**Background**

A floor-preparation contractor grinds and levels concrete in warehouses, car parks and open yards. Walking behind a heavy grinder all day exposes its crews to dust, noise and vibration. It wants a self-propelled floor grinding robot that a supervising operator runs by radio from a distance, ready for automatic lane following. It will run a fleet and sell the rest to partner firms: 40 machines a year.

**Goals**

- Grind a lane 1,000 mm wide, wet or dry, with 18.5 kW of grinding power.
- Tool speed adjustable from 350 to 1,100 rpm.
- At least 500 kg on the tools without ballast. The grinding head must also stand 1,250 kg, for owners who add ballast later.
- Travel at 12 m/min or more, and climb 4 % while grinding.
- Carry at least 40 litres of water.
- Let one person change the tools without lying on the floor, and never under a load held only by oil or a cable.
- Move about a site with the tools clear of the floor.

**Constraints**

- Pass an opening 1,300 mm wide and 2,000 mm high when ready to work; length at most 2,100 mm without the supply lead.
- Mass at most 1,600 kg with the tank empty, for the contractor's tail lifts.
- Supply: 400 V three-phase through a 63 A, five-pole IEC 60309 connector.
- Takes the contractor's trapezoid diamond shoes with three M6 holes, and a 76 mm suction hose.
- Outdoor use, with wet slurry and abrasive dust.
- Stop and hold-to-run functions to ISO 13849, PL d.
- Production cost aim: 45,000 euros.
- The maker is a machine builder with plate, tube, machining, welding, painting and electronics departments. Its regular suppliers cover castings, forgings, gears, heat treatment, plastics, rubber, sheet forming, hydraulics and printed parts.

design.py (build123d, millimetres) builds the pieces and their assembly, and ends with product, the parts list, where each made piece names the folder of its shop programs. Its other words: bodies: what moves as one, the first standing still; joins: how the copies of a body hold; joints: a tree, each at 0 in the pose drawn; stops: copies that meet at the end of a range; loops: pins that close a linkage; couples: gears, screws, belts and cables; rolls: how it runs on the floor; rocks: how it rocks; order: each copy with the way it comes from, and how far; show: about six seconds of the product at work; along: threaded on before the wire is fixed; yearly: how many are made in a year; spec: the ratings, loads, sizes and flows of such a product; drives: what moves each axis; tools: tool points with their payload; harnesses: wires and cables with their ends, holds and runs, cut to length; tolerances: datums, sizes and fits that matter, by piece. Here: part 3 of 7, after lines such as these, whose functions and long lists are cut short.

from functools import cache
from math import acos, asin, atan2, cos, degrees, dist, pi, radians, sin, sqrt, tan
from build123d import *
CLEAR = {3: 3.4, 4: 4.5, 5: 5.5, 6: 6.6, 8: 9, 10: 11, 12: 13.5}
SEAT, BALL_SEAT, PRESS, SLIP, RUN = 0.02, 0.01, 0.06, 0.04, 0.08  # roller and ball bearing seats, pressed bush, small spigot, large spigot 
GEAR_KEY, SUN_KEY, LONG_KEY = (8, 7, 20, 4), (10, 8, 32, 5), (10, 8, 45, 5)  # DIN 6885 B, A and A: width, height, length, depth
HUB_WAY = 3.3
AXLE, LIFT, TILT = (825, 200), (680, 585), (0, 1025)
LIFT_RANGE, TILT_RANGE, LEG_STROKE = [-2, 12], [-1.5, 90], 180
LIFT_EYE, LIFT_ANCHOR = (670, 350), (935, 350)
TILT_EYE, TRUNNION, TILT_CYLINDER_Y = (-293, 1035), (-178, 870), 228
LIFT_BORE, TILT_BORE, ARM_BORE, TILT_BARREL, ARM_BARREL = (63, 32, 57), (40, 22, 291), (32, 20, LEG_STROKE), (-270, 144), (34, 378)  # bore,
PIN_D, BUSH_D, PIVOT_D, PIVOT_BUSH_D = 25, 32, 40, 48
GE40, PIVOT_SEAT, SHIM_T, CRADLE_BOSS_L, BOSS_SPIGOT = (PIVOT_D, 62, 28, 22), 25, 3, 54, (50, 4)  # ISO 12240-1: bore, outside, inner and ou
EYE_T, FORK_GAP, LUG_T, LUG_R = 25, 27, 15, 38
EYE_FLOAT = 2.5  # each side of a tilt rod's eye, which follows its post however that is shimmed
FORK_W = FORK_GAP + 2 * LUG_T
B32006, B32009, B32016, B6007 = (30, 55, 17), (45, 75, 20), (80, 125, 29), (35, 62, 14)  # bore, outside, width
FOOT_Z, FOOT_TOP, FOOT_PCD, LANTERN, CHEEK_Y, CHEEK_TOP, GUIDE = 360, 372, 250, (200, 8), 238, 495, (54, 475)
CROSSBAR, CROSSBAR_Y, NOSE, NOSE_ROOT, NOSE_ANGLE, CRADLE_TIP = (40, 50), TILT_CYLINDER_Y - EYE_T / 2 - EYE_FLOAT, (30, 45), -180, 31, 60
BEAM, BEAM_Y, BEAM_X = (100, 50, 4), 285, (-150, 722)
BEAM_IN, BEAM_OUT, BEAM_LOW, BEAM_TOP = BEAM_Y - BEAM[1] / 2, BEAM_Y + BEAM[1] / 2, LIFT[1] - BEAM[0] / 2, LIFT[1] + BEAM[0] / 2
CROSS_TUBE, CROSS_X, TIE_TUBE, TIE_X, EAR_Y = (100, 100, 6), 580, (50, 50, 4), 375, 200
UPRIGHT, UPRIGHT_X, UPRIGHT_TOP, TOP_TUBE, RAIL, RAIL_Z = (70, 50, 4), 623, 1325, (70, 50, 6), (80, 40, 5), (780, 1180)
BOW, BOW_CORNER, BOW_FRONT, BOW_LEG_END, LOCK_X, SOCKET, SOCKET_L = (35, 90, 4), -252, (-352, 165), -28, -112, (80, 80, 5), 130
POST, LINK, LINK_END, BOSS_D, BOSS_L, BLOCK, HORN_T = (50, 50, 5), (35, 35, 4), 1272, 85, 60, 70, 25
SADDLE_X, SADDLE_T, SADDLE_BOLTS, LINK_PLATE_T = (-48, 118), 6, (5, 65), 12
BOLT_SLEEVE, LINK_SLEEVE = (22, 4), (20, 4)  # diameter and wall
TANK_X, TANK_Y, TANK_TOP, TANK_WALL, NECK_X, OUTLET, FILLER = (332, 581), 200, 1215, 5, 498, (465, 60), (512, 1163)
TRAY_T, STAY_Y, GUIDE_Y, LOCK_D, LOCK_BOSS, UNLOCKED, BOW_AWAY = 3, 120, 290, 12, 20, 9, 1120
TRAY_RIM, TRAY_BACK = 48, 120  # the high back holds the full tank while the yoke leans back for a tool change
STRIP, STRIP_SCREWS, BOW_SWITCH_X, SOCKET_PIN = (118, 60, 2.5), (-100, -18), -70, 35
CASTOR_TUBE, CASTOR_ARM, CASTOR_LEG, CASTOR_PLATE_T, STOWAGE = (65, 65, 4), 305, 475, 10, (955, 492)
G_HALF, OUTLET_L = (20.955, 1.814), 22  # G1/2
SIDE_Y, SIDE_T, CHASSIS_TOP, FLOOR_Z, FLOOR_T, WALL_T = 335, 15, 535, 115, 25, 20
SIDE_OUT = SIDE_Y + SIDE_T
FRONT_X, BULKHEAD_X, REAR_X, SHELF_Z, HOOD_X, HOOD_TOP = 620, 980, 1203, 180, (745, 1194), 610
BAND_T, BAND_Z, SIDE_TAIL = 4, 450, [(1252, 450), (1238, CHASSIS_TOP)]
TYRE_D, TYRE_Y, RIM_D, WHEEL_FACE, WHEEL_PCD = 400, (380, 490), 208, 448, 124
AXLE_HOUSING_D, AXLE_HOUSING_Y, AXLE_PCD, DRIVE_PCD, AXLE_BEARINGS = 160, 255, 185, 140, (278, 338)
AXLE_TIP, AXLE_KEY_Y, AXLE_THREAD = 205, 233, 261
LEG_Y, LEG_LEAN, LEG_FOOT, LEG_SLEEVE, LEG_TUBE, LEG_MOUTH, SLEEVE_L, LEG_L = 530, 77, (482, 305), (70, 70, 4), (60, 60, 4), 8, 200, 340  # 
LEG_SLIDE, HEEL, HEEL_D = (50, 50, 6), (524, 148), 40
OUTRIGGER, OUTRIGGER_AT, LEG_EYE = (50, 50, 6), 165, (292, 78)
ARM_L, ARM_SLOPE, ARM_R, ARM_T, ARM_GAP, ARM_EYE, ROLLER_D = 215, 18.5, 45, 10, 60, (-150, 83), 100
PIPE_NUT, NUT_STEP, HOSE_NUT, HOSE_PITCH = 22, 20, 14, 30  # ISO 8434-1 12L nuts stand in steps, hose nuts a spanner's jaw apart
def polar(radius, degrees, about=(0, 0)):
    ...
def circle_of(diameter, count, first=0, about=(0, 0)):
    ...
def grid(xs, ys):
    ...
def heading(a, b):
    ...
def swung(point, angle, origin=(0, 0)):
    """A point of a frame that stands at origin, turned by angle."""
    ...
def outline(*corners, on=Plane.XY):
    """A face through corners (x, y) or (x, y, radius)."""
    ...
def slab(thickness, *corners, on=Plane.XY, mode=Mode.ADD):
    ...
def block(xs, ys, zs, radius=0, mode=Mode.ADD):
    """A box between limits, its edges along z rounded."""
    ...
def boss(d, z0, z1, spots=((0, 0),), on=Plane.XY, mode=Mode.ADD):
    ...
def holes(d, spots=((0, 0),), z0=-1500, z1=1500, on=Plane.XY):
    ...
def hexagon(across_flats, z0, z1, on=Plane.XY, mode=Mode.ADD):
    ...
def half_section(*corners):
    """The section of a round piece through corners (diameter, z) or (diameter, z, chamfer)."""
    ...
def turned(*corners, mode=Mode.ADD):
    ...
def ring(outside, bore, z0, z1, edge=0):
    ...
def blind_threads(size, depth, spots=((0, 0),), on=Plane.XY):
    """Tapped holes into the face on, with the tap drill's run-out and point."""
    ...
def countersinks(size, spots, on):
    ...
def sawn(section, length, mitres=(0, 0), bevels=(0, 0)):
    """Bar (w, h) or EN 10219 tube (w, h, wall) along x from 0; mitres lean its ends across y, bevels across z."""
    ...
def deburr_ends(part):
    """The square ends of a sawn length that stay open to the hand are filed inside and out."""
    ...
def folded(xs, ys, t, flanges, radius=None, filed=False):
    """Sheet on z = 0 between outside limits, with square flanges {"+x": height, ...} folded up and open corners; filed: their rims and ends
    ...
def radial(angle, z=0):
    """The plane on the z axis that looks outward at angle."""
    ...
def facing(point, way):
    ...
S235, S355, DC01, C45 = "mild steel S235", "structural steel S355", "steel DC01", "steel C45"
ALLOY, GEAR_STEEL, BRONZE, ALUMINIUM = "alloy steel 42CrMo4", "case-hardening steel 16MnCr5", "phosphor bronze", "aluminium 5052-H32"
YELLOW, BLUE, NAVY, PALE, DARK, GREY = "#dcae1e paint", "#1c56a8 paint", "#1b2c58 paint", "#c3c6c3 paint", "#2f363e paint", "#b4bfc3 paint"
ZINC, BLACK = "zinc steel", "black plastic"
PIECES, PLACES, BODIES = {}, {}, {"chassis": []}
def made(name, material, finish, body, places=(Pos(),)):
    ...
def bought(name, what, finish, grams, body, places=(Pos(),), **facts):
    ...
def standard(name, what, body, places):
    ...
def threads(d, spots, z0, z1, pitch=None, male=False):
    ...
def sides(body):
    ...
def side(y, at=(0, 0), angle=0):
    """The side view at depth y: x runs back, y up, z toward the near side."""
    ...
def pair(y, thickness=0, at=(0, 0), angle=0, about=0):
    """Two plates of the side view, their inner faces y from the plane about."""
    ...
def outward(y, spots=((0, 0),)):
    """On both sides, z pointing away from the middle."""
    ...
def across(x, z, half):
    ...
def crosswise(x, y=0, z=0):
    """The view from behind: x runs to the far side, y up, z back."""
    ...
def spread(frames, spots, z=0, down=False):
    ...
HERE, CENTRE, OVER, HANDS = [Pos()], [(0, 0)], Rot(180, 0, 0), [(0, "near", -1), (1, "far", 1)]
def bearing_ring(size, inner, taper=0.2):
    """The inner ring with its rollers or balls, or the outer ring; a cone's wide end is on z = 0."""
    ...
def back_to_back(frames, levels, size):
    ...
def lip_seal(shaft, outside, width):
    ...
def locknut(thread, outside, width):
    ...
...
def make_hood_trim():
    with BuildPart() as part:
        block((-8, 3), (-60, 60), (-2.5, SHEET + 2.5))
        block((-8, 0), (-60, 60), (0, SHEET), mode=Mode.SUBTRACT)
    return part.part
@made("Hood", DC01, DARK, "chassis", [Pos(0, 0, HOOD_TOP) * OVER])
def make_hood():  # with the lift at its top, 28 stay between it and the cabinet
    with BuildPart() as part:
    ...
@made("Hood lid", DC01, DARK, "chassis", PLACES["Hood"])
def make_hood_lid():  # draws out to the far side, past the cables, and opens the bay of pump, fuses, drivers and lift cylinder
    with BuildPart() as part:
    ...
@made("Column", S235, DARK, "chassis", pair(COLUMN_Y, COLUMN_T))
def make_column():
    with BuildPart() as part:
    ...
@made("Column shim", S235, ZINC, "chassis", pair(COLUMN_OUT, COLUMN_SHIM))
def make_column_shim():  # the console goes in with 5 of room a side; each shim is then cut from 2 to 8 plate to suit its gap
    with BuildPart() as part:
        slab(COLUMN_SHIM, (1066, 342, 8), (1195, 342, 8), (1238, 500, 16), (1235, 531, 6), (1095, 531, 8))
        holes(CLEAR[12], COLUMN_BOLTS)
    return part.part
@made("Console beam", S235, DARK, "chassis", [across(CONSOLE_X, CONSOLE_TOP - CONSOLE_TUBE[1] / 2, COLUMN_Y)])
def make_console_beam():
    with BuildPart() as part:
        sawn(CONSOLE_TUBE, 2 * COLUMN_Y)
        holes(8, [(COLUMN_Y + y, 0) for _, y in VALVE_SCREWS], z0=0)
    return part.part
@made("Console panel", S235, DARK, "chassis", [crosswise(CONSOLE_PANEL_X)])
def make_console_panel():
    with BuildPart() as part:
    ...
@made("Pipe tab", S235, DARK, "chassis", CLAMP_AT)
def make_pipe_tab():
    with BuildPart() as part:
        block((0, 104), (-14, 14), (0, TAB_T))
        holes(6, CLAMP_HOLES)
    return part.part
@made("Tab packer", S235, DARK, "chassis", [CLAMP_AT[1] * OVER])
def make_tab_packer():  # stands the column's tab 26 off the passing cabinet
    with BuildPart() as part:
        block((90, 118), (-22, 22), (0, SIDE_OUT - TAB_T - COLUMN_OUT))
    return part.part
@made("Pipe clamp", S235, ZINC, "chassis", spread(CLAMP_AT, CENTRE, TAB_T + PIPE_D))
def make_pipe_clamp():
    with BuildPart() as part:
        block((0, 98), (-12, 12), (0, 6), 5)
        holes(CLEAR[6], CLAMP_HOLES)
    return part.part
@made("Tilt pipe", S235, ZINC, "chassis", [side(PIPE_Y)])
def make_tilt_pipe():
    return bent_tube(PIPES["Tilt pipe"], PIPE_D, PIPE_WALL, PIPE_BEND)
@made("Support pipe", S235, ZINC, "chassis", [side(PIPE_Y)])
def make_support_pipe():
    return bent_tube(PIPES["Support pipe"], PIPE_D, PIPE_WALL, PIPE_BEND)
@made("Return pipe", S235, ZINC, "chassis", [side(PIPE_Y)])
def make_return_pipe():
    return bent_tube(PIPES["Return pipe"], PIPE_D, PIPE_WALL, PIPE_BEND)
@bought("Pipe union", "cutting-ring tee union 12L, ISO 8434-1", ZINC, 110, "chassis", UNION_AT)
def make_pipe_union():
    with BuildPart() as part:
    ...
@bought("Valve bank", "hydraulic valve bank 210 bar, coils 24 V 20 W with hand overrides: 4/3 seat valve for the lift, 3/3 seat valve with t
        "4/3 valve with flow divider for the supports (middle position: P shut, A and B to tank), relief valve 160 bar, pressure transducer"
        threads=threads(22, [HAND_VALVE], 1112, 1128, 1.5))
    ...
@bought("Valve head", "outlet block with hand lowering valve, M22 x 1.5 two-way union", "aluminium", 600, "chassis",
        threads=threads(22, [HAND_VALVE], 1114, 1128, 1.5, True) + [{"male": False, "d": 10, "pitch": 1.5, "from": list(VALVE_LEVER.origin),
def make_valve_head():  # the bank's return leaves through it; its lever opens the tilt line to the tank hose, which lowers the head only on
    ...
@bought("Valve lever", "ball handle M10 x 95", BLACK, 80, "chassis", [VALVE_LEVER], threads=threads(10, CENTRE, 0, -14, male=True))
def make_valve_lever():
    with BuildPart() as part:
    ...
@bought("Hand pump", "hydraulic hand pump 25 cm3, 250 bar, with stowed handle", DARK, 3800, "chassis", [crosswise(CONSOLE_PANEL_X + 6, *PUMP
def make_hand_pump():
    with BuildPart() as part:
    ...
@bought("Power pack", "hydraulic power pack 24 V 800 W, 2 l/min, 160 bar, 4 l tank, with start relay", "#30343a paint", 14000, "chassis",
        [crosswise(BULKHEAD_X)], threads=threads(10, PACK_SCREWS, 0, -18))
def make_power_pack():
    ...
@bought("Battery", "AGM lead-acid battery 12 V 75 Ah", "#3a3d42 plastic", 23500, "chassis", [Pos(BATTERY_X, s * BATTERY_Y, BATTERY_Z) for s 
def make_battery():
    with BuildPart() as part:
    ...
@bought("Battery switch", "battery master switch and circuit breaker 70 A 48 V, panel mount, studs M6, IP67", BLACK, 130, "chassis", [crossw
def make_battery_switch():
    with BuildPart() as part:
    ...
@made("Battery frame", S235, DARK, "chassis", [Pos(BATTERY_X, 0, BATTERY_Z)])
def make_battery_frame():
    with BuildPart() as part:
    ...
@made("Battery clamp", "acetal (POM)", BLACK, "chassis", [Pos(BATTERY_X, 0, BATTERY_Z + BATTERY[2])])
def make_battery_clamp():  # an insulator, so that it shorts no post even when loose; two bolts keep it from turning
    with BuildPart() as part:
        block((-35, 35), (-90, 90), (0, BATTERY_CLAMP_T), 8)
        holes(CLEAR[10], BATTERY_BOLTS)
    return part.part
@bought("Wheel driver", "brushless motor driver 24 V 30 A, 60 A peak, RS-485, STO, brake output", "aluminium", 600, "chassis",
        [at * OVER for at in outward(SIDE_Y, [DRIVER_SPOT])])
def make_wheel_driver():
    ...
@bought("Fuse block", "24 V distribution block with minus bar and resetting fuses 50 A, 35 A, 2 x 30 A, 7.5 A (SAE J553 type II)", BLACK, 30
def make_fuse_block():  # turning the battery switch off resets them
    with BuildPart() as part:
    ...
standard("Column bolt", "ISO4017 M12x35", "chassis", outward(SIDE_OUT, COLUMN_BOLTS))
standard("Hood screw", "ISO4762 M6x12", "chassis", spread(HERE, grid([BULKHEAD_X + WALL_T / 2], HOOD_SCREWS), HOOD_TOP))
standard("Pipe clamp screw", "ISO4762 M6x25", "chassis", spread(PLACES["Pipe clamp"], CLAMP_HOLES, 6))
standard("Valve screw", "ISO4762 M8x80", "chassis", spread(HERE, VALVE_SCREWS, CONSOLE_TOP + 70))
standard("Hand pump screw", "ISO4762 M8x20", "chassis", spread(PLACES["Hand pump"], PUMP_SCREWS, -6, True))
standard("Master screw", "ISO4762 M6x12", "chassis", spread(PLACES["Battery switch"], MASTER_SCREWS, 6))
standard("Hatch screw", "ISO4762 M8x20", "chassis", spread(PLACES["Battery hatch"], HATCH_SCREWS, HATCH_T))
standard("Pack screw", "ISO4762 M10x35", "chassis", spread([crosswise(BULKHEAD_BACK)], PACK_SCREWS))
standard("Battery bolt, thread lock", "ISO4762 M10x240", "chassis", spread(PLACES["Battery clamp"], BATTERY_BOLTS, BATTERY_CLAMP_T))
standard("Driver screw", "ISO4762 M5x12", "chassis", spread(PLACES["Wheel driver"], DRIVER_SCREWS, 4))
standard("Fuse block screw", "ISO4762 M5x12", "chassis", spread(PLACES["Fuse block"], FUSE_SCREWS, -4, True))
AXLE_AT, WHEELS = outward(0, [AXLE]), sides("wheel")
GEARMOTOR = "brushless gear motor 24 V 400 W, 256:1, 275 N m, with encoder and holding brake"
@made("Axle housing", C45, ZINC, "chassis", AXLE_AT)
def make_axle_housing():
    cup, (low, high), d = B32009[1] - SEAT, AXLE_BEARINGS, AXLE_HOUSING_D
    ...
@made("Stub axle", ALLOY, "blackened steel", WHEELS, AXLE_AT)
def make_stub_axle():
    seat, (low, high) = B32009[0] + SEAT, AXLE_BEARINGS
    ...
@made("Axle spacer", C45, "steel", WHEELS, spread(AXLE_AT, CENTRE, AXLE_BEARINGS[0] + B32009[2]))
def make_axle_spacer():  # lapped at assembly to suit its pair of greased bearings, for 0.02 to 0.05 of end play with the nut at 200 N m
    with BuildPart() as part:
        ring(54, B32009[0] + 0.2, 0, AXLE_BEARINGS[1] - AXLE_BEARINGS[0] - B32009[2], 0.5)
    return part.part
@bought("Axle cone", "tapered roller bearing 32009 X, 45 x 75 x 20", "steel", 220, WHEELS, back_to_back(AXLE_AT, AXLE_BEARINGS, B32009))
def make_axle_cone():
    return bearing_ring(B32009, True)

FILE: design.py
@bought("Axle cup", "tapered roller bearing 32009 X, 45 x 75 x 20", "steel", 120, "chassis", back_to_back(AXLE_AT, AXLE_BEARINGS, B32009))
def make_axle_cup():
    return bearing_ring(B32009, False)


@bought("Axle seal", "shaft seal 55 x 75 x 8 NBR", "black rubber", 30, "chassis", spread(AXLE_AT, CENTRE, 369, True), material="rubber NBR")
def make_axle_seal():
    return lip_seal(55, B32009[1], 8)


@bought("Axle locknut", "self-locking shaft nut GUK M40 x 1.5 with nylon insert", ZINC, 110, WHEELS, spread(AXLE_AT, CENTRE, AXLE_BEARINGS[0], True), threads=threads(40, CENTRE, 0, 14, 1.5))
def make_axle_locknut():  # a lug socket tightens it from the housing's mouth
    return locknut(40, 58, 14)


@bought("Axle key", "parallel key DIN 6885 A 10 x 8 x 45", "steel", 27, WHEELS, [at * Pos(17.5, 0, AXLE_KEY_Y) for at in AXLE_AT])
def make_axle_key():
    return parallel_key(LONG_KEY)


@bought("Wheel gearmotor", GEARMOTOR, "#30343a paint", 9500, "chassis", AXLE_AT)
def make_wheel_gearmotor():
    face = AXLE_HOUSING_Y
    with BuildPart() as part:
        turned((0, 14), (88, 14, 4), (88, 50), (100, 50, 2), (100, 130), (116, 130, 2), (116, face - 12), (158, face - 12, 1), (158, face), (B32009[1] - SLIP, face),
               (B32009[1] - SLIP, face + 5, 1), (55.1, face + 5), (55.1, AXLE_TIP), (80.1, AXLE_TIP), (80.1, AXLE_TIP - 10), (0, AXLE_TIP - 10))
        holes(CLEAR[10], circle_of(DRIVE_PCD, 4, 45))
    return part.part


@bought("Gearmotor output", GEARMOTOR, "steel", 900, WHEELS, AXLE_AT)
def make_gearmotor_output():
    with BuildPart() as part:
        boss(80, AXLE_TIP - 9.95, AXLE_TIP - 0.05)
        boss(55, AXLE_TIP - 5, AXLE_HOUSING_Y + 5)
        holes(35, z0=AXLE_TIP - 2)
        block((0, 17.5 + HUB_WAY), (-5, 5), (AXLE_TIP, AXLE_HOUSING_Y + 5), mode=Mode.SUBTRACT)
    return part.part


WHEEL = "wheel 4.00-8 with solid non-marking tyre, 400 x 110"


@bought("Tyre", WHEEL, "#a3a29b rubber", 11000, WHEELS, AXLE_AT, material="rubber NR")
def make_tyre():
    (a, b), r = TYRE_Y, TYRE_D / 2
    with BuildPart() as part:
        revolve(outline((RIM_D / 2, a + 8), (140, a, 60), (r, a + 4, 22), (r, b - 4, 22), (140, b, 60), (RIM_D / 2, b - 8), on=Plane.XZ), Axis.Z)
        for z, first in ((a + 20, 4.5), (b - 20, 13.5)):
            with Locations((0, 0, z)), PolarLocations(r, 20, first):
                Box(30, 11, 56, mode=Mode.SUBTRACT)
        for z, first in ((a, 4.5), (b, 13.5)):
            with Locations((0, 0, z)), PolarLocations(r, 20, first):
                Box(62, 11, 24, mode=Mode.SUBTRACT)
    return part.part


@bought("Rim", WHEEL, "#a9adac paint", 5000, WHEELS, AXLE_AT, material=S235)
def make_rim():
    (a, b), face = TYRE_Y, WHEEL_FACE
    with BuildPart() as part:
        turned((80, face), (170, face), (190, a + 6), (RIM_D, a + 6), (RIM_D, b - 3, 2), (196, b - 3, 2), (192, b - 10), (160, b - 12, 3), (152, face + 8), (132, face + 8),
               (126, b - 14, 5), (0, b - 14), (0, b - 18), (80, b - 18))
        holes(CLEAR[12], circle_of(WHEEL_PCD, 6, 30))
        holes(25, circle_of(WHEEL_PCD, 6, 30), z0=face + 8)
    return part.part


standard("Axle housing screw, thread lock", "ISO4762 M10x25", "chassis", spread(AXLE_AT, AXLE_BOLTS, SIDE_OUT + 12))
standard("Gearmotor screw, thread lock", "ISO4762 M10x25", "chassis", spread(AXLE_AT, circle_of(DRIVE_PCD, 4, 45), AXLE_HOUSING_Y - 12, True))
standard("Wheel screw, thread lock", "ISO4762 M12x25", WHEELS, spread(AXLE_AT, circle_of(WHEEL_PCD, 6, 30), WHEEL_FACE + 8))

# ================================================================ yoke
CROSS_BACK, UPRIGHT_FRONT, UPRIGHT_BACK = CROSS_X + CROSS_TUBE[0] / 2, UPRIGHT_X - UPRIGHT[0] / 2, UPRIGHT_X + UPRIGHT[0] / 2
LINK_BOLTS, CABINET_BOLTS = (LINK_END - 42, LINK_END + 36), grid((-260, 260), RAIL_Z)
TOP_TUBE_Z, HOLDER_SCREWS, SWITCH_SCREWS = UPRIGHT_TOP - TOP_TUBE[1] / 2, [(-16, -35), (16, 35)], grid([113], (504, 517))


@made("Yoke beam", S355, YELLOW, "yoke", pair(BEAM_Y, at=(BEAM_X[0], LIFT[1])))
def make_yoke_beam():
    with BuildPart() as part:
        sawn(BEAM, BEAM_X[1] - BEAM_X[0] - 30, (0, 35))
        deburr_ends(part)
        holes(BOLT_SLEEVE[0], [(x - BEAM_X[0], 0) for x in SADDLE_BOLTS])
        holes(21, z0=0, on=facing((LOCK_X - BEAM_X[0], 0, 0), (0, 1, 0)))
        holes(12, z0=0, on=facing((BOW_SWITCH_X - BEAM_X[0], 0, 0), (0, -1, 0)))  # M12 x 1: the bow switch, or a drain
    return part.part


@made("Bolt sleeve", S355, YELLOW, "yoke", outward(BEAM_IN, grid(SADDLE_BOLTS, [LIFT[1]])))
def make_bolt_sleeve():  # carries the saddle bolt's clamp load across the hollow beam
    with BuildPart() as part:
        ring(BOLT_SLEEVE[0], BOLT_SLEEVE[0] - 2 * BOLT_SLEEVE[1], 0, BEAM[1])
    return part.part


@made("Cross tube", S355, YELLOW, "yoke", [across(CROSS_X, LIFT[1], BEAM_IN)])
def make_cross_tube():
    return tube(CROSS_TUBE, 2 * BEAM_IN)


@made("Tie tube", S355, YELLOW, "yoke", [across(TIE_X, BEAM_TOP - TIE_TUBE[1] / 2, BEAM_IN)])
def make_tie_tube():
    return tube(TIE_TUBE, 2 * BEAM_IN)


@made("Hinge lug", S355, YELLOW, "yoke", [at for y in (-EAR_Y, EAR_Y) for at in pair(FORK_GAP / 2, LUG_T, LIFT, about=y)])
def make_hinge_lug():
    return lug(LIFT[0] - CROSS_BACK, LUG_R)


@made("Lift lever", S355, YELLOW, "yoke", pair(FORK_GAP / 2, LUG_T))
def make_lift_lever():
    x, z = LIFT_EYE
    with BuildPart() as part:
        slab(LUG_T, (CROSS_X - 38, BEAM_LOW), (CROSS_X - 38, BEAM_LOW - 15), (x - 22, z - 34, 30), (x + 34, z - 34, 28), (x + 20, BEAM_LOW, 40),
             (CROSS_BACK + 15, BEAM_TOP - 12), (CROSS_BACK, BEAM_TOP - 12), (CROSS_BACK, BEAM_LOW, 8))
        holes(PIN_D, [LIFT_EYE])
    return part.part


@made("Upright", S355, YELLOW, "yoke", pair(BEAM_Y, at=(UPRIGHT_X, BEAM_TOP), angle=90))
def make_upright():
    with BuildPart() as part:
        sawn(UPRIGHT, UPRIGHT_TOP - BEAM_TOP)
        deburr_ends(part)
        for z in LINK_BOLTS:
            holes(LINK_SLEEVE[0], on=facing((z - BEAM_TOP, 0, 0), (0, 1, 0)))
    return part.part


@made("Link sleeve", S355, YELLOW, "yoke", spread([crosswise(UPRIGHT_FRONT)], grid((-BEAM_Y, BEAM_Y), LINK_BOLTS)))
def make_link_sleeve():  # carries the link screw's clamp load across the hollow upright
    with BuildPart() as part:
        ring(LINK_SLEEVE[0], LINK_SLEEVE[0] - 2 * LINK_SLEEVE[1], 0, UPRIGHT[0])
    return part.part


@made("Upright cap", S235, YELLOW, "yoke", [Pos(UPRIGHT_X, y, UPRIGHT_TOP) for y in (-BEAM_Y, BEAM_Y)])
def make_upright_cap():
    with BuildPart() as part:
        block((1 - UPRIGHT[0] / 2, UPRIGHT[0] / 2 - 1), (1 - UPRIGHT[1] / 2, UPRIGHT[1] / 2 - 1), (0, 4), 7)
    return part.part


@made("Top tube", S355, YELLOW, "yoke", [across(UPRIGHT_X, TOP_TUBE_Z, BEAM_IN)])
def make_top_tube():
    with BuildPart() as part:
        sawn(TOP_TUBE, 2 * BEAM_IN)
        holes(6, [(BEAM_IN + y, -x) for x, y in HOLDER_SCREWS], z0=0)
        for y in (-STAY_Y, STAY_Y):
            holes(6, z0=0, on=facing((BEAM_IN + y, 0, 0), (0, 1, 0)))
    return part.part


@made("Cabinet rail", S355, YELLOW, "yoke", [across(UPRIGHT_BACK + RAIL[0] / 2, z, BEAM_OUT - 15) for z in RAIL_Z])
def make_cabinet_rail():
    with BuildPart() as part:
        sawn(RAIL, 2 * BEAM_OUT - 30)
        deburr_ends(part)
        for y, _ in CABINET_BOLTS[::2]:
            holes(CLEAR[8], z0=0, on=facing((BEAM_OUT - 15 + y, 0, 0), (0, -1, 0)))
    return part.part


@made("Guide plate", S355, YELLOW, "yoke", pair(GUIDE_Y, 12))
def make_guide_plate():
    with BuildPart() as part:
        slab(12, (-36, BEAM_LOW), (18, 402, 15), (62, 402, 30), (222, BEAM_LOW - 12), (222, BEAM_LOW))
        holes(CLEAR[12], [GUIDE])
        holes(4, SWITCH_SCREWS)
    return part.part


@bought("Head switch", "inductive proximity switch 24 V, range 10 mm, flat case, IP67", BLACK, 60, "yoke", [side(-GUIDE_Y)])
def make_head_switch():  # sees the head between its guides, as a check on the tilt encoder
    with BuildPart() as part:
        block((100, 126), (470, 524), (-12, 0), 3)
        block((100, 126), (470, 496), (-34, 0), 3)
        holes(CLEAR[4], SWITCH_SCREWS)
    return part.part


@made("Guide pad", "acetal (POM)", BLACK, "yoke", [at * OVER for at in outward(GUIDE_Y, [GUIDE])])
def make_guide_pad():
    length = GUIDE_Y - CHEEK_Y - 13
    with BuildPart() as part:
        turned((0, 0), (48, 0, 1), (48, length, 5), (0, length))
        blind_threads(12, 29, on=Plane.YX)
    return part.part


# ---------------------------------------------------------------- front bow: it plugs into the beams and takes the transport wheel
BOW_ANGLE = heading((BOW_FRONT[0], BOW_FRONT[1]), (BOW_CORNER, BEAM_Y))
BOW_Z = BEAM_LOW + BEAM[2] + BOW[1] / 2
BOW_HALVES = [Pos(0, 0, BOW_Z) * Rot(a, 0, 0) for a in (180, 0)]
BOW_FACE = BOW_FRONT[0] - BOW[0] / 2
LEG_ENDS, LEG_FLANK = [at * Pos(BOW_LEG_END, BEAM_Y) for at in BOW_HALVES], Pos(0, BOW[0] / 2) * Rot(-90, 0, 0)


@made("Bow leg", S355, YELLOW, "bow", [at * Pos(BOW_CORNER, BEAM_Y) for at in BOW_HALVES])
def make_bow_leg():
    with BuildPart() as part:
        sawn(BOW, BOW_LEG_END - BOW_CORNER, (-BOW_ANGLE / 2, 0))
        holes(LOCK_D + 1.5, [(LOCK_X - BOW_CORNER, 0)])
        holes(3, grid(STRIP_SCREWS, [0]), z0=-10, on=Plane(Pos(BOW_LEG_END - BOW_CORNER, 0) * LEG_FLANK))
    return part.part


@made("Bow nose", "PA12", BLACK, "bow", [at * Plane.YZ.location for at in LEG_ENDS])
def make_bow_nose():  # leads the leg into the beam
    (w, h, wall), glue = BOW, 0.3
    with BuildPart() as part:
        with BuildSketch():
            RectangleRounded(w, h, 2 * wall)
        extrude(amount=20, taper=18)
        block((wall + glue - w / 2, w / 2 - wall - glue), (wall + glue - h / 2, h / 2 - wall - glue), (-12, 0), wall)
        block((-7, 7), (-34, 34), (-12, 15), 3, Mode.SUBTRACT)
    return part.part


@made("Bow strip", "acetal (POM)", BLACK, "bow", [at * LEG_FLANK for at in LEG_ENDS])
def make_bow_strip():  # only these two guide the bow sideways, so it slides like a drawer on its runners
    length, width, t = STRIP
    with BuildPart() as part:
        block((-length, 0), (-width / 2, width / 2), (0, t), 12)
        countersinks(3, grid(STRIP_SCREWS, [0]), Plane.XY.offset(t))
    return part.part


@bought("Bow switch", "inductive safety switch M12 x 1, 24 V, two channels, with lock nut, IP67", "stainless steel", 30, "yoke", [Pos(BOW_SWITCH_X, BEAM_Y, BEAM_LOW)],
        threads=threads(12, CENTRE, 0, 3.5, 1, True))
def make_bow_switch():
    with BuildPart() as part:
        boss(12, -36, 3.5)
        hexagon(17, -4, 0)
    return part.part

standard("Strip screw", "ISO10642 M3x8", "bow", spread(PLACES["Bow strip"], grid(STRIP_SCREWS, [0]), STRIP[2]))


@made("Bow corner", S355, YELLOW, "bow", [at * Pos(*BOW_FRONT) * Rot(0, 0, BOW_ANGLE) for at in BOW_HALVES])
def make_bow_corner():
    return tube(BOW, dist(BOW_FRONT, (BOW_CORNER, BEAM_Y)), (BOW_ANGLE / 2 - 45, BOW_ANGLE / 2))


@made("Bow front", S355, YELLOW, "bow", [across(BOW_FRONT[0], BOW_Z, BOW_FRONT[1])])
def make_bow_front():
    return tube(BOW, 2 * BOW_FRONT[1], (BOW_ANGLE / 2 - 45, 45 - BOW_ANGLE / 2))


def wheel_socket():
    with BuildPart() as part:
        sawn(SOCKET, SOCKET_L)
        holes(20.5, [(SOCKET_PIN, 0)])
    return part.part


@made("Bow socket", S355, YELLOW, "bow", [Pos(BOW_FACE - SOCKET_L, 0, BOW_Z)])
def make_bow_socket():
    return wheel_socket()


@made("Bow gusset", S355, YELLOW, "bow", [at * Pos(BOW_FACE, SOCKET[0] / 2, -4) for at in BOW_HALVES])
def make_bow_gusset():
    with BuildPart() as part:
        slab(8, (0, 0), (0, 120), (-8, 120), (-80, 8), (-80, 0))
    return part.part


PLUNGER, PLUNGER_AT = "index plunger M20 x 1.5, pin 12, spring return, with rest position", [Pos(LOCK_X, y, BEAM_TOP) for y in (-BEAM_Y, BEAM_Y)]


@made("Lock boss", S355, YELLOW, "yoke", PLUNGER_AT)
def make_lock_boss():
    with BuildPart() as part:
        ring(34, 20, 0, LOCK_BOSS)  # M20 x 1.5
    return part.part


@bought("Lock body", PLUNGER, ZINC, 50, "yoke", PLUNGER_AT, threads=threads(20, CENTRE, LOCK_BOSS, -3, 1.5, True))
def make_lock_body():
    with BuildPart() as part:
        hexagon(22, LOCK_BOSS, LOCK_BOSS + 8)
        boss(20, -3, LOCK_BOSS)
        holes(LOCK_D + 0.1)
        holes(15.2, z0=0, z1=UNLOCKED + 4)
    return part.part


@bought("Lock pin", PLUNGER, ZINC, 80, sides("lock pin"), PLUNGER_AT)
def make_lock_pin():
    knob = LOCK_BOSS + 9
    with BuildPart() as part:
        turned((0, -13), (LOCK_D, -13, 1.5), (LOCK_D, 0), (15, 0), (15, 4), (LOCK_D, 4), (LOCK_D, knob), (29, knob, 1), (29, knob + 14, 3), (0, knob + 14))
    return part.part


# ---------------------------------------------------------------- transport wheel, stowed upside down on the far side
# Pinned in the bow's socket it reaches 100 below the tools: head and rollers are clear, the tyres carry 1000 kg, and the robot steers freely
STOWED = Pos(STOWAGE[0], SIDE_OUT + BAND_T + SOCKET[0] / 2, STOWAGE[1])
CASTOR_KNEE = SOCKET_L - 5 - CASTOR_ARM
CASTOR_AT, CASTOR_BOLTS = STOWED * Pos(CASTOR_KNEE, 0, CASTOR_LEG + CASTOR_PLATE_T) * Rot(0, 0, 180), grid((-52.5, 52.5), (-40, 40))
CASTOR, CASTOR_AXLE = "swivel castor 160 x 50 with brake, polyurethane, 600 kg, 200 high, plate holes 105 x 80", (50, 120)


@made("Stowage socket", S355, DARK, "chassis", [STOWED])
def make_stowage_socket():
    return wheel_socket()


@made("Castor arm", S355, DARK, "chassis", [STOWED * side(0, (CASTOR_KNEE, 0))])
def make_castor_arm():
    with BuildPart() as part:
        sawn(CASTOR_TUBE, CASTOR_ARM, (45, 0))
        holes(20.5, on=facing((SOCKET_PIN - CASTOR_KNEE, 0, 0), (0, 1, 0)))
    return part.part


@made("Castor leg", S355, DARK, "chassis", [STOWED * side(0, (CASTOR_KNEE, 0), 90)])
def make_castor_leg():
    return tube(CASTOR_TUBE, CASTOR_LEG, (-45, 0))


@made("Castor packer", S355, DARK, "chassis", [STOWED * Rot(a, 0, 0) * Pos(0, 0, CASTOR_TUBE[0] / 2) for a in (0, 180)])
def make_castor_packer():  # takes up the arm's play in the socket
    with BuildPart() as part:
        block((-10, SOCKET_L - 12), (-20, 20), (0, 2), 4)
        holes(22, [(SOCKET_PIN, 0)])
    return part.part


@made("Castor plate", S355, DARK, "chassis", [CASTOR_AT * Pos(0, 0, -CASTOR_PLATE_T)])
def make_castor_plate():
    with BuildPart() as part:
        block((-70, 70), (-56, 56), (0, CASTOR_PLATE_T), 10)
        holes(10, CASTOR_BOLTS)
        holes(CLEAR[10])
    return part.part


@bought("Transport castor", CASTOR, ZINC, 2400, "chassis", [CASTOR_AT])
def make_transport_castor():
    x, z = CASTOR_AXLE
    with BuildPart() as part:
        block((-68, 68), (-55, 55), (0, 6), 10)
        boss(84, 6, 32)
        for y in (-32, 26):
            slab(6, (-26, 28), (36, 28), (x + 24, z + 20, 16), (x - 16, z + 20, 16), on=Plane.XZ.offset(y))
        boss(20, -38, 38, [CASTOR_AXLE], Plane.XZ)
        holes(CLEAR[10], CASTOR_BOLTS, z1=6)
    return part.part


@bought("Transport wheel", CASTOR, "#9b9c96 plastic", 2200, "castor wheel", [CASTOR_AT * side(0, CASTOR_AXLE)])
def make_transport_wheel():
    with BuildPart() as part:
        turned((20.1, -25.9), (50, -25.9), (56, -8), (124, -8), (130, -25), (160, -25, 4), (160, 25, 4), (130, 25), (124, 8), (56, 8), (50, 25.9), (20.1, 25.9))
    return part.part


@bought("Socket pin", "clevis pin ISO 2341 B 20 x 95", ZINC, 260, "chassis", [STOWED * Pos(SOCKET_PIN, 0, SOCKET[1] / 2)])
def make_socket_pin():
    with BuildPart() as part:
        turned((0, -95), (20, -95, 2), (20, 0), (30, 0), (30, 5, 1), (0, 5))
        holes(CLEAR[3], on=radial(0, -SOCKET[1] - 1.7))
    return part.part


@bought("Socket clip", "spring clip DIN 11024, 3 mm wire, for a 20 pin", ZINC, 9, "chassis", [STOWED * Pos(SOCKET_PIN, 0, -SOCKET[1] / 2 - 1.7)], material="spring steel", flexible=True)
def make_socket_clip():
    return spring_clip(3, 5, (-22, 0), (45, 0), (45, 20), (24, 20), (14, 5), (0, 13.2), (-14, 5), (-22, 12))


standard("Castor screw, thread lock", "ISO4017 M10x16", "chassis", spread([CASTOR_AT], CASTOR_BOLTS, 6))

# ---------------------------------------------------------------- posts, links and horns
POST_Z, LINK_PLATE_X = BEAM_TOP + SADDLE_T, UPRIGHT_FRONT - LINK_PLATE_T
LINK_SLOPE, CYLINDER_SLOPE = heading(TILT, (LINK_PLATE_X, LINK_END)), heading(TRUNNION, TILT_EYE)
BOSS_Y, CAP_Y = BEAM_Y - BOSS_L / 2, 327


@made("Saddle", S355, PALE, "yoke", [Pos(sum(SADDLE_X) / 2, s * BEAM_Y, POST_Z) * Rot(0, 0, 90 + 90 * s) * OVER for s in (-1, 1)])
def make_saddle():
    half = (SADDLE_X[1] - SADDLE_X[0]) / 2
    with BuildPart() as part:
        folded((-half, half), (-BEAM[1] / 2 - 4, BEAM[1] / 2 + SADDLE_T), SADDLE_T, {"+y": BEAM[0] + SADDLE_T}, 8)
        for x in SADDLE_BOLTS:
            holes(CLEAR[12], on=facing((x - sum(SADDLE_X) / 2, 0, POST_Z - LIFT[1]), (0, 1, 0)))
    return part.part


@made("Post", S355, PALE, "yoke", pair(BEAM_Y, at=TILT, angle=-90))
def make_post():
    with BuildPart() as part:
        sawn(POST, TILT[1] - POST_Z)
        holes(BOSS_D)
    return part.part


@made("Link", S355, PALE, "yoke", pair(BEAM_Y, at=TILT, angle=LINK_SLOPE))
def make_link():
    with BuildPart() as part:
        sawn(LINK, dist(TILT, (LINK_PLATE_X, LINK_END)), (0, LINK_SLOPE))
        holes(BOSS_D)
    return part.part


@made("Link plate", S355, PALE, "yoke", [crosswise(LINK_PLATE_X, y) for y in (-BEAM_Y, BEAM_Y)])
def make_link_plate():
    with BuildPart() as part:
        block((-25, 25), (LINK_BOLTS[0] - 16, LINK_BOLTS[1] + 16), (0, LINK_PLATE_T), 6)
        holes(10, grid([0], LINK_BOLTS))
    return part.part


@made("Post boss", S355, PALE, "yoke", outward(BOSS_Y, [TILT]))
def make_post_boss():
    with BuildPart() as part:
        turned((GE40[1] - SEAT, 0, 1), (BOSS_D, 0, 1), (BOSS_D, BOSS_L, 1), (56, BOSS_L, 1), (56, PIVOT_SEAT), (GE40[1] - SEAT, PIVOT_SEAT))
        holes(6, z0=0, on=radial(180, GE40[2] / 2))
    return part.part


PIVOT_BEARING = "spherical plain bearing GE 40 ES-2RS, 40 x 62 x 28"


def pivot_ring(inner):
    bore, outside, wide, narrow = GE40
    with BuildPart() as part:
        boss(outside, *((0, wide) if inner else ((wide - narrow) / 2, (wide + narrow) / 2)))
        with Locations((0, 0, wide / 2)):
            Sphere(26.5 if inner else 26.55, mode=Mode.INTERSECT if inner else Mode.SUBTRACT)
        holes(bore)
    return part.part


@bought("Pivot bearing inner", PIVOT_BEARING, "steel", 160, "head", PLACES["Post boss"])
def make_pivot_bearing_inner():  # it takes up what the bolted posts are out of line
    return pivot_ring(True)


@bought("Pivot bearing outer", PIVOT_BEARING, "steel", 160, "yoke", PLACES["Post boss"])
def make_pivot_bearing_outer():
    return pivot_ring(False)


@bought("Pivot shim", "shim rings DIN 988 40 x 50, a pack of 1 to 5 mm to suit", "steel", 16, "head", outward(BOSS_Y - SHIM_T, [TILT]))
def make_pivot_shim():
    with BuildPart() as part:
        ring(50, PIVOT_D + 0.1, 0, SHIM_T)
    return part.part


@made("Post gusset", S355, PALE, "yoke", pair(BEAM_Y - 5, 10, TILT))
def make_post_gusset():
    under_link = lambda x: (x, x * tan(radians(LINK_SLOPE)) - LINK[0] / 2 / cos(radians(LINK_SLOPE)))
    with BuildPart() as part:
        slab(10, (POST[0] / 2, -165), (POST[0] / 2 + 10, -165), (180, 45), under_link(180), under_link(58), (POST[0] / 2, -52))
    return part.part


@made("Horn", S355, PALE, "yoke", pair(BEAM_Y - HORN_T / 2, HORN_T))
def make_horn():
    tip = [swung((s * (BLOCK / 2 - 4), -BLOCK / 2), CYLINDER_SLOPE, TRUNNION) for s in (1, -1)]
    with BuildPart() as part:
        slab(HORN_T, *tip, (-105, 835, 20), (-POST[0] / 2, 852), (-POST[0] / 2, 962))
    return part.part


@made("Trunnion block", S355, NAVY, "yoke", pair(BOSS_Y + 2, BOSS_L, TRUNNION, CYLINDER_SLOPE))
def make_trunnion_block():
    with BuildPart() as part:
        block((-BLOCK / 2, BLOCK / 2), (-BLOCK / 2, BLOCK / 2), (0, BOSS_L))
        holes(PIVOT_BUSH_D)
        holes(6, z0=0, on=radial(90, BOSS_L / 2))
    return part.part


@made("Pivot bush", BRONZE, "bronze", "yoke", pair(BOSS_Y + 2, BOSS_L, TRUNNION, CYLINDER_SLOPE - 90))
def make_pivot_bush():
    with BuildPart() as part:
        ring(PIVOT_BUSH_D + PRESS, PIVOT_D, 0, BOSS_L, 0.8)
        holes(CLEAR[4], z0=0, on=radial(180, BOSS_L / 2))
    return part.part


@made("Pivot pin", ALLOY, "blackened steel", "head", [side(0, TILT), side(0, TILT) * Rot(0, 180, 0)])
def make_pivot_pin():
    d, under = PIVOT_D - SLIP, BOSS_Y + BOSS_L + SHIM_T
    with BuildPart() as part:
        turned((0, CRADLE_OUT + 2), (d, CRADLE_OUT + 2, 2), (d, under), (BOSS_D - 2, under, 0.5), (BOSS_D - 2, CAP_Y, 2), (0, CAP_Y))
        holes(8, on=radial(90, PIVOT_SCREW_Y))
        blind_threads(8, 14, on=Plane.XY.offset(CAP_Y))  # for a puller; the far one takes the encoder's magnet
    return part.part


@made("Eye pin", ALLOY, "blackened steel", "head", [side(0, TILT_EYE), side(0, TILT_EYE) * Rot(0, 180, 0)])
def make_eye_pin():
    d, under = PIN_D - RUN, TILT_CYLINDER_Y + EYE_T / 2 + EYE_FLOAT
    with BuildPart() as part:
        turned((0, CROSSBAR_Y - 50), (d, CROSSBAR_Y - 50, 1.5), (d, under), (38, under, 0.5), (38, under + 6, 2), (0, under + 6))
        holes(8, on=radial(90, EYE_SCREW_Y))
    return part.part


# ---------------------------------------------------------------- angle encoders at the far ends of the tilt and lift axes
ENCODER_AT = [side(0, spot, angle) * OVER for spot, angle in ((TILT, -90), (LIFT, 180))]
ENCODER_Y, ENCODER_T, ENCODER_L, ENCODER_SCREWS = BEAM_OUT + 25, 18, 100, [(60, -9), (84, 9)]


@made("Encoder pad", S355, PALE, "yoke", spread(ENCODER_AT, CENTRE, BEAM_OUT))
def make_encoder_pad():
    with BuildPart() as part:
        block((50, 94), (-16, 16), (0, ENCODER_Y - BEAM_OUT), 3)
        holes(6, ENCODER_SCREWS)
    return part.part


@made("Encoder tab", S355, DARK, "chassis", [side(CAP_Y, LIFT)])
def make_encoder_tab():
    root = FRONT_X + WALL_T - LIFT[0]
    with BuildPart() as part:
        slab(10, (root, -130), (root + 20, -130), (18, -40, 30), (18, 18, 16), (-18, 18, 16), (root, -62))
        holes(8)
    return part.part


@bought("Angle encoder", "contactless absolute angle encoder 24 V, two channels 4 to 20 mA, air gap up to 6 mm, IP69K", BLACK, 110, "yoke", spread(ENCODER_AT, CENTRE, ENCODER_Y))
def make_angle_encoder():
    with BuildPart() as part:
        turned((0, 0), (44, 0), (44, ENCODER_T, 2), (0, ENCODER_T))
        block((0, ENCODER_L), (-17, 17), (0, ENCODER_T), 4)
        holes(CLEAR[6], ENCODER_SCREWS)
    return part.part


@bought("Encoder magnet, thread lock", "position magnet in a hexagon screw M8", "aluminium", 10, ["head", "chassis"], spread(ENCODER_AT, CENTRE, CAP_Y),
        threads=threads(8, CENTRE, 0, -9, male=True))
def make_encoder_magnet():
    with BuildPart() as part:
        boss(8, -9, 0)
        hexagon(19, 0, 5)
    return part.part


standard("Encoder screw, thread lock", "ISO4762 M6x35", "yoke", spread(PLACES["Angle encoder"], ENCODER_SCREWS, ENCODER_T))


# ---------------------------------------------------------------- water tank: it carries 46 litres, and holds 51 to the brim
TANK_Z = BEAM_TOP + TRAY_T


@cache
def tank_body(inset):
    """The tank's skin, or with inset the room inside it; its flanks step out twice along slanting ledges."""
    (front, back), i = TANK_X, inset
    with BuildPart() as part:
        with BuildSketch(Plane.XZ):
            add(outline((front, TANK_Z, 42), (back, TANK_Z, 42), (back, TANK_TOP, 42), (440, TANK_TOP, 70), (front + 26, 1165, 70), (front, 880, 900)))
            if inset:
                offset(amount=-i)
        extrude(amount=TANK_Y - i, both=True)
        fillet([e for f in part.faces().filter_by(Axis.Y) for e in f.edges()], 30 - i)
        for level, (low, high), margin in ((0, (1075, 1140), 0), (1, (885, 945), 20)):
            corners = (front + 36 + margin, TANK_Z + 66 + margin), (back - 34 - margin, TANK_Z + 66 + margin), (back - 34 - margin, high), (front + 52 + margin, low)
            pad = outline(*[(*c, 22) for c in corners])
            for s in (-1, 1):
                with BuildSketch(Plane.XZ.offset(s * (TANK_Y + 7 * level - i))):
                    add(pad)
                    if inset:
                        offset(amount=-i * tan(radians(15)))
                extrude(amount=7 * s, taper=60)
        for z in (790, 930, 1070):  # ribs across the back
            with BuildSketch(Plane.YZ.offset(back - i)), Locations((0, z)):
                less = i * tan(radians(22.5))
                RectangleRounded(320 - 2 * less, 60 - 2 * less, 24 - less)
            extrude(amount=14, taper=45)
        neck, knee = 80 - 2 * i, TANK_TOP + 6 - i * tan(radians(22.5))
        section = half_section((0, knee - 16), (neck + 32, knee - 16), (neck, knee), (neck, TANK_TOP + 30 - i), (0, TANK_TOP + 30 - i))
        revolve(Pos(NECK_X, 0) * section, Axis((NECK_X, 0, 0), (0, 0, 1)))
    return part.part


@made("Tank", "HDPE", "#14218c plastic", "yoke")
def make_tank():
    with BuildPart() as part:
        add(tank_body(0))
        add(tank_body(TANK_WALL), mode=Mode.SUBTRACT)
        holes(50, [(NECK_X, 0)], z0=TANK_TOP)
        holes(24, [OUTLET], z1=TANK_Z + 20)
        holes(18, [FILLER], z0=0, on=Plane.XZ)
    return part.part


@bought("Tank cap", "vented push-in tank cap 50 with barb", BLACK, 50, "yoke", [Pos(NECK_X, 0, TANK_TOP + 30)], material="rubber EPDM")
def make_tank_cap():
    with BuildPart() as part:
        turned((0, -12), (48, -12), (52, -6), (50.6, -5), (50.6, 0), (82, 0), (82, -14), (92, -14), (92, 12, 4), (0, 12))
    return part.part


@made("Tank tray", S235, YELLOW, "yoke", [Pos(0, 0, BEAM_TOP)])
def make_tank_tray(filed=True):
    gap = TRAY_T + 1
    with BuildPart() as part:
        folded((TANK_X[0] - gap, TANK_X[1] + gap), (-TANK_Y - gap, TANK_Y + gap), TRAY_T, {"-x": TRAY_RIM, "+x": TRAY_BACK, "-y": TRAY_RIM, "+y": TRAY_RIM}, filed=filed)
        holes(50, [OUTLET])
    return part.part


@made("Tank stay", S235, YELLOW, "yoke", [Pos(UPRIGHT_FRONT, y, TANK_TOP) for y in (-STAY_Y, STAY_Y)])
def make_tank_stay():
    with BuildPart() as part:
        folded((-95, 0), (-20, 20), 4, {"+x": TOP_TUBE_Z - TANK_TOP + 15})
        holes(CLEAR[6], on=facing((0, 0, TOP_TUBE_Z - TANK_TOP), (1, 0, 0)))
    return part.part


@bought("Tank outlet", "spin-weld boss G1/2", BLACK, 18, "yoke", [Pos(*OUTLET, TANK_Z)], material="HDPE", threads=threads(G_HALF[0], CENTRE, -OUTLET_L, 0, G_HALF[1]))
def make_tank_outlet():
    with BuildPart() as part:
        turned((G_HALF[0], -OUTLET_L), (36, -OUTLET_L), (36, -4), (44, -4), (44, 0), (24, 0), (24, TANK_WALL), (16, TANK_WALL), (16, 0), (G_HALF[0], 0))
    return part.part


@bought("Fill elbow", "spin-weld elbow with non-return valve and hose stub", "#d9dad6 plastic", 70, "yoke", [side(-TANK_Y, FILLER, -40)], material="HDPE")
def make_fill_elbow():
    stub = facing((0, 0, 23), (1, 0, 0))
    with BuildPart() as part:
        turned((0, -TANK_WALL), (18, -TANK_WALL), (18, 0), (34, 0), (34, 4), (24, 4), (24, 35, 3), (0, 35))
        boss(16, 0, 118, on=stub)
        hexagon(22, 28, 52, stub)
    return part.part


@bought("Water pump", "water pump with solenoid valve 24 V 20 W, inlet G1/2 with sealing washer", BLACK, 450, "yoke", [Pos(*OUTLET, TANK_Z - OUTLET_L)],
        threads=threads(G_HALF[0], CENTRE, 0, 18, G_HALF[1], True))
def make_water_pump():
    with BuildPart() as part:
        turned((0, -85), (46, -85, 3), (46, -12, 2), (34, -12), (34, 0), (G_HALF[0], 0), (G_HALF[0], 18), (11, 18), (11, -33), (0, -33))
        boss(12, 15, 45, on=facing((0, 0, -25), (0, 1, 0)))
        holes(8, z0=0, on=facing((0, 0, -25), (0, 1, 0)))
    return part.part


standard("Saddle bolt, thread lock", "ISO4017 M12x70", "yoke", outward(BEAM_OUT + SADDLE_T, grid(SADDLE_BOLTS, [LIFT[1]])))
standard("Saddle nut", "ISO4032 M12", "yoke", [at * OVER for at in outward(BEAM_IN, grid(SADDLE_BOLTS, [LIFT[1]]))])
standard("Link screw, thread lock", "ISO4762 M10x80", "yoke", spread([crosswise(UPRIGHT_BACK)], grid((-BEAM_Y, BEAM_Y), LINK_BOLTS)))
standard("Pad washer", "ISO7089 M12", "yoke", outward(GUIDE_Y + 12, [GUIDE]))
standard("Pad screw", "ISO4762 M12x40", "yoke", outward(GUIDE_Y + 14.5, [GUIDE]))
standard("Switch screw", "ISO4762 M4x20", "yoke", spread(PLACES["Head switch"], SWITCH_SCREWS, -12, True))
standard("Stay screw, thread lock", "ISO4762 M6x12", "yoke", spread([crosswise(UPRIGHT_FRONT - 4)], grid((-STAY_Y, STAY_Y), [TOP_TUBE_Z]), 0, True))
standard("Pivot screw, thread lock", "ISO4762 M8x35", "head", spread(HERE, grid([TILT[0]], (-PIVOT_SCREW_Y, PIVOT_SCREW_Y)), TILT[1] + 32))
standard("Eye screw, thread lock", "ISO4762 M8x35", "head", spread(HERE, grid([TILT_EYE[0]], (-EYE_SCREW_Y, EYE_SCREW_Y)), TILT_EYE[1] + CROSSBAR[1] / 2))

# ================================================================ telescopic supports
# Run right out, they tip the robot back about its axle and stand well ahead of its centre of mass; only then does the safety relay let the head swing
FEET, LEGS, SLEEVE_IN = sides("foot"), (-LEG_Y, LEG_Y), LEG_Y - LEG_TUBE[1] / 2 - LEG_SLEEVE[2]
ROLLER, ARM_PIN, LEG_PIN = polar(-ARM_L, ARM_SLOPE, HEEL), swung(ARM_EYE, ARM_SLOPE, HEEL), swung(LEG_EYE, LEG_LEAN, LEG_FOOT)
FOOT_HEEL = polar(dist(LEG_FOOT, HEEL), heading(LEG_FOOT, HEEL) - LEG_LEAN)
ARM_W, SENSOR_SCREWS = ARM_GAP + 2 * ARM_T, [(-25, -22), (-65, -22)]
LEG_NIPPLE = facing((100, -LEG_SLEEVE[0] / 2, 0), (0, -1, 0))


def on_legs(y, thickness, at, angle):
    return [place for middle in LEGS for place in pair(y, thickness, at, angle, middle)]


@made("Leg flange", S355, DARK, "chassis", outward(SIDE_OUT, [OUTRIGGER_SPOT]))
def make_leg_flange():
    with BuildPart() as part:
        block((-78, 78), (-62, 62), (0, 12), 12)
        holes(CLEAR[12], FLANGE_BOLTS + CENTRE)
    return part.part


@made("Outrigger", S355, DARK, "chassis", [side(y, OUTRIGGER_SPOT, LEG_LEAN) * Rot(0, -90, 0) for y in (-SIDE_OUT - 12, SLEEVE_IN)])
def make_outrigger():
    return tube(OUTRIGGER, SLEEVE_IN - SIDE_OUT - 12)


@made("Leg sleeve", S355, PALE, "chassis", pair(SLEEVE_IN + LEG_SLEEVE[1] / 2, at=polar(LEG_MOUTH, LEG_LEAN, LEG_FOOT), angle=LEG_LEAN))
def make_leg_sleeve():
    with BuildPart() as part:
        sawn(LEG_SLEEVE, SLEEVE_L - LEG_MOUTH)
        holes(6, z0=-10, on=LEG_NIPPLE)
    return part.part


@made("Leg tube", S355, PALE, "chassis", pair(LEG_Y, at=polar(LEG_MOUTH, LEG_LEAN, LEG_FOOT), angle=LEG_LEAN))
def make_leg_tube():
    with BuildPart() as part:
        sawn(LEG_TUBE, LEG_L - LEG_MOUTH)
        holes(CLEAR[8], z0=-10, on=LEG_NIPPLE)
    return part.part


@made("Leg slide", S355, PALE, FEET, pair(LEG_Y, at=LEG_FOOT, angle=LEG_LEAN))
def make_leg_slide():  # greased
    return tube(LEG_SLIDE, LEG_L - 3)


@made("Leg cap", S235, PALE, "chassis", [at * Pos(LEG_L, 0) * Plane.YZ.location for at in PLACES["Leg slide"]])
def make_leg_cap():
    with BuildPart() as part:
        block((-58, 34), (-32, 32), (0, 6), 6)
    return part.part


@made("Leg lug", S355, DARK, "chassis", on_legs(LEG_TUBE[1] / 2, ARM_T, LEG_PIN, LEG_LEAN + 90))
def make_leg_lug():
    return lug(LEG_EYE[1] - 5, 30, ARM_T)


@made("Leg foot", S355, PALE, FEET, pair(LEG_Y - EYE_T / 2, EYE_T, LEG_FOOT, LEG_LEAN))
def make_leg_foot():
    (x, y), tongue = FOOT_HEEL, LEG_SLIDE[0] / 2 - LEG_SLIDE[2] - 0.6
    with BuildPart() as part:
        slab(EYE_T, (40, -tongue), (40, tongue), (0, tongue), (0, 30), (-85, 30, 20), (x - 41, y + 26, 30), (x - 41, y - 41, 38), (x + 40, y - 41, 30), (0, -30), (0, -tongue))
        holes(HEEL_D + 0.2, [FOOT_HEEL])
        holes(CLEAR[6], SENSOR_SCREWS)
    return part.part


@made("Heel boss", S355, PALE, FEET, outward(LEG_Y - ARM_W / 2, [HEEL]))
def make_heel_boss():
    with BuildPart() as part:
        turned((0, 0), (HEEL_D, 0, 2), (HEEL_D, ARM_W, 2), (0, ARM_W))
    return part.part


@made("Arm plate", S355, PALE, FEET, on_legs(ARM_GAP / 2, ARM_T, HEEL, ARM_SLOPE))
def make_arm_plate():
    with BuildPart() as part:
        with BuildSketch(), Locations((-ARM_L / 2, 0)):
            SlotCenterToCenter(ARM_L, 2 * ARM_R)
        extrude(amount=ARM_T)
        holes(HEEL_D + 0.2)
        holes(PIN_D, [(-ARM_L, 0)])
    return part.part


@made("Arm web", S355, PALE, FEET, [side(y, HEEL, ARM_SLOPE) * Pos(ARM_EYE[0], ARM_R) * Rot(-90, 0, 0) for y in LEGS])
def make_arm_web():
    with BuildPart() as part:
        block((-38, 50), (3 - ARM_W / 2, ARM_W / 2 - 3), (0, ARM_T))
    return part.part


@made("Arm lug", S355, PALE, FEET, on_legs(FORK_GAP / 2, LUG_T, ARM_PIN, ARM_SLOPE + 90))
def make_arm_lug():
    return lug(ARM_EYE[1] - ARM_R - ARM_T, 27)


@bought("Support roller", "polyurethane roller 100 x 59, plain bore 25, 700 kg", "#9b9c96 plastic", 1100, sides("roller"), outward(LEG_Y - ARM_GAP / 2 + 0.5, [ROLLER]))
def make_support_roller():
    with BuildPart() as part:
        turned((PIN_D, 0, 1), (ROLLER_D, 0, 4), (ROLLER_D, ARM_GAP - 1, 4), (PIN_D, ARM_GAP - 1, 1))
    return part.part


@bought("Edge sensor", "laser distance sensor 24 V 3 W, IP67, M12 socket", "#1763b8 paint", 600, FEET[0], [PLACES["Leg foot"][0] * Pos(0, 0, EYE_T)], threads=threads(6, SENSOR_SCREWS, 0, 12))
def make_edge_sensor():
    with BuildPart() as part:
        slab(52, (-4, 42, 8), (-88, 42, 8), (-96, -62, 8), (-86, -92, 8), (-4, -78, 8))
        chamfer(part.edges().group_by(Axis.Z)[-1], 3)
        block((-76, -46), (-34, -26), (50, 52), 3, Mode.SUBTRACT)  # the window of its lamp
        holes(6, SENSOR_SCREWS, z1=12)
    return part.part


standard("Leg screw, thread lock", "ISO4762 M12x25", "chassis", outward(SIDE_OUT + 12, LEG_BOLTS))
standard("Sensor screw, thread lock", "ISO4762 M6x35", FEET[0], spread(PLACES["Leg foot"][:1], SENSOR_SCREWS, 0, True))


# ================================================================ pins and cylinders
def clevis_pin(grip):
    """Its head lies on z = 0; the groove takes a DIN 471 ring."""
    d = PIN_D - RUN
    with BuildPart() as part:
        turned((0, -grip - 6), (d, -grip - 6, 1.5), (d, -grip - 1.8), (23.9, -grip - 1.8), (23.9, -grip - 0.5), (d, -grip - 0.5), (d, 0), (34, 0, 0.5), (34, 5, 1), (0, 5))
    return part.part


SHORT_PINS = [side(y - FORK_W / 2, spot) for y, spot in ((EAR_Y, LIFT), (0, LIFT_EYE), (0, LIFT_ANCHOR))]
SHORT_PINS = [side(FORK_W / 2 - EAR_Y, LIFT) * OVER, *SHORT_PINS, *outward(LEG_Y + FORK_W / 2, [ARM_PIN])]
SHORT_PIN_BODIES = ["yoke", "yoke", "yoke", "chassis", *FEET]
LONG_PINS, LONG_PIN_BODIES = outward(LEG_Y + ARM_W / 2, [ROLLER, LEG_PIN]), [body for foot in FEET for body in (foot, "chassis")]


@made("Short pin", ALLOY, ZINC, SHORT_PIN_BODIES, SHORT_PINS)
def make_short_pin():
    return clevis_pin(FORK_W)


@made("Long pin", ALLOY, ZINC, LONG_PIN_BODIES, LONG_PINS)
def make_long_pin():
    return clevis_pin(ARM_W)


@bought("Pin circlip", "circlip DIN 471 25 x 1.2", "blackened steel", 2, SHORT_PIN_BODIES + LONG_PIN_BODIES,
        spread(SHORT_PINS, CENTRE, -FORK_W - 0.55, True) + spread(LONG_PINS, CENTRE, -ARM_W - 0.55, True), material="spring steel", flexible=True)
def make_pin_circlip():
    return circlip(23.9, 31, 1.2)


@bought("Trunnion circlip", "circlip DIN 471 40 x 1.75", "blackened steel", 6, sides("tilt barrel"), outward(BOSS_Y + BOSS_L + 2.55, [TRUNNION]), material="spring steel", flexible=True)
def make_trunnion_circlip():
    return circlip(37.5, 47, 1.75)


@made("Hinge bush", BRONZE, "bronze", "chassis", pair(EAR_Y - EYE_T / 2, EYE_T, LIFT, -90))
def make_hinge_bush():
    with BuildPart() as part:
        ring(BUSH_D + PRESS, PIN_D, 0, EYE_T, 0.5)
        holes(CLEAR[4], z0=0, on=radial(180, EYE_T / 2))
    return part.part


NIPPLES = [at * radial(angle, width / 2).offset(radius).location for name, angle, width, radius in (
    ("Hinge ear", 90, EYE_T, LUG_R), ("Post boss", 180, GE40[2], BOSS_D / 2), ("Trunnion block", 90, BOSS_L, BLOCK / 2)) for at in PLACES[name]]
NIPPLES += [at * LEG_NIPPLE.location for at in PLACES["Leg sleeve"]]


@bought("Grease nipple", "grease nipple DIN 71412 A M6", ZINC, 3, ["chassis", "yoke", "yoke", "chassis"], NIPPLES, threads=threads(6, CENTRE, 0, -6, male=True))
def make_grease_nipple():
    with BuildPart() as part:
        turned((0, -6), (6, -6), (6, 3), (4.5, 6), (6.5, 8), (4.5, 10), (0, 10))
        hexagon(7, 0, 3)
    return part.part


def barrel(size, start, end, ports):
    """A cylinder's tube along x, and the hose unions of its valve."""
    bore, rod, stroke = size
    boss(bore + 10, start, end, on=Plane.YZ)
    for port in ports:
        hexagon(HOSE_NUT, -18, 0, port)
        holes(5, z0=-16, z1=0, on=port)
    holes(bore, z0=end - 52 - stroke, z1=end - 22, on=Plane.YZ)
    holes(rod + 0.1, z0=end - 22, z1=end, on=Plane.YZ)


def eye(x, width, reach):
    boss(45, -width / 2, width / 2, [(x, 0)])
    block(sorted((x, x + reach)), (-14, 14), (-12, 12))
    holes(PIN_D, [(x, 0)])


def piston_rod(size, end, out, length, collar=None):
    """In a tube that ends at end, run out by out."""
    piston = end - 52 - size[2] + out
    with BuildPart() as part:
        boss(size[0] - 0.1, piston, piston + 30, on=Plane.YZ)
        boss(size[1], piston, length - 36, on=Plane.YZ)
        eye(length, EYE_T, -38)
        if collar:
            boss(collar[0], length - 38 - collar[1], length - 38, on=Plane.YZ)
    return part.part


def ram_travel(base, tip, pivot, angle):
    return dist(base, polar(dist(pivot, tip), heading(pivot, tip) - angle, pivot)) - dist(base, tip)


LIFT_RAM, TILT_RAM, ARM_RAM = (f"hydraulic cylinder bore {bore} rod {rod} stroke {stroke}, double-acting, 160 bar, with {extras}" for (bore, rod, stroke), extras in (
    (LIFT_BORE, "load-holding valve"), (TILT_BORE, "normally shut solenoid lock valve on both ports, 24 V, 8 W to open and 3 W to hold, with relief and capped screw override"),
    (ARM_BORE, "load-holding valve and two-channel stroke encoder")))
LIFT_RAM_AT, TILT_RAM_AT = [side(0, LIFT_ANCHOR, 180)], pair(TILT_CYLINDER_Y, at=TRUNNION, angle=CYLINDER_SLOPE)
LIFT_BARREL, LIFT_OUT, TILT_OUT = (42, 176), -ram_travel(LIFT_ANCHOR, LIFT_EYE, LIFT, LIFT_RANGE[0]), -ram_travel(TRUNNION, TILT_EYE, TILT, TILT_RANGE[0])  # their strokes end where the ranges do
LIFT_PORTS = [facing((x, 0, 68), (0, 0, 1)) for x in (68, 68 + HOSE_PITCH)]
TILT_PORTS = {hand: [facing((44, y, 24 * hand), (1, 0, 0.7 * hand)) for y in (42, 42 + HOSE_PITCH)] for hand in (1, -1)}
LOCK_LEAD = {hand: facing((-52, 58, 26 * hand), (0, 0, hand)) for hand in (1, -1)}
ARM_PORTS, ARM_SOCKET = [facing((26, -42, HOSE_PITCH * k), (-1, 0, 0)) for k in (-1, 0, 1)], facing((66, -66, 0), (0, -1, 0))
ARM_RAM_AT = pair(LEG_Y, at=LEG_PIN, angle=heading(LEG_PIN, ARM_PIN))


@bought("Lift cylinder", LIFT_RAM, "#22252b paint", 3200, "lift barrel", LIFT_RAM_AT)
def make_lift_cylinder():
    with BuildPart() as part:
        eye(0, EYE_T, 44)
        block((56, 150), (-14, 14), (20, 52))
        barrel(LIFT_BORE, *LIFT_BARREL, LIFT_PORTS)
    return part.part


@bought("Lift rod", LIFT_RAM, "chrome", 1800, "lift rod", LIFT_RAM_AT)
def make_lift_rod():
    return piston_rod(LIFT_BORE, LIFT_BARREL[1], LIFT_OUT, dist(LIFT_ANCHOR, LIFT_EYE))
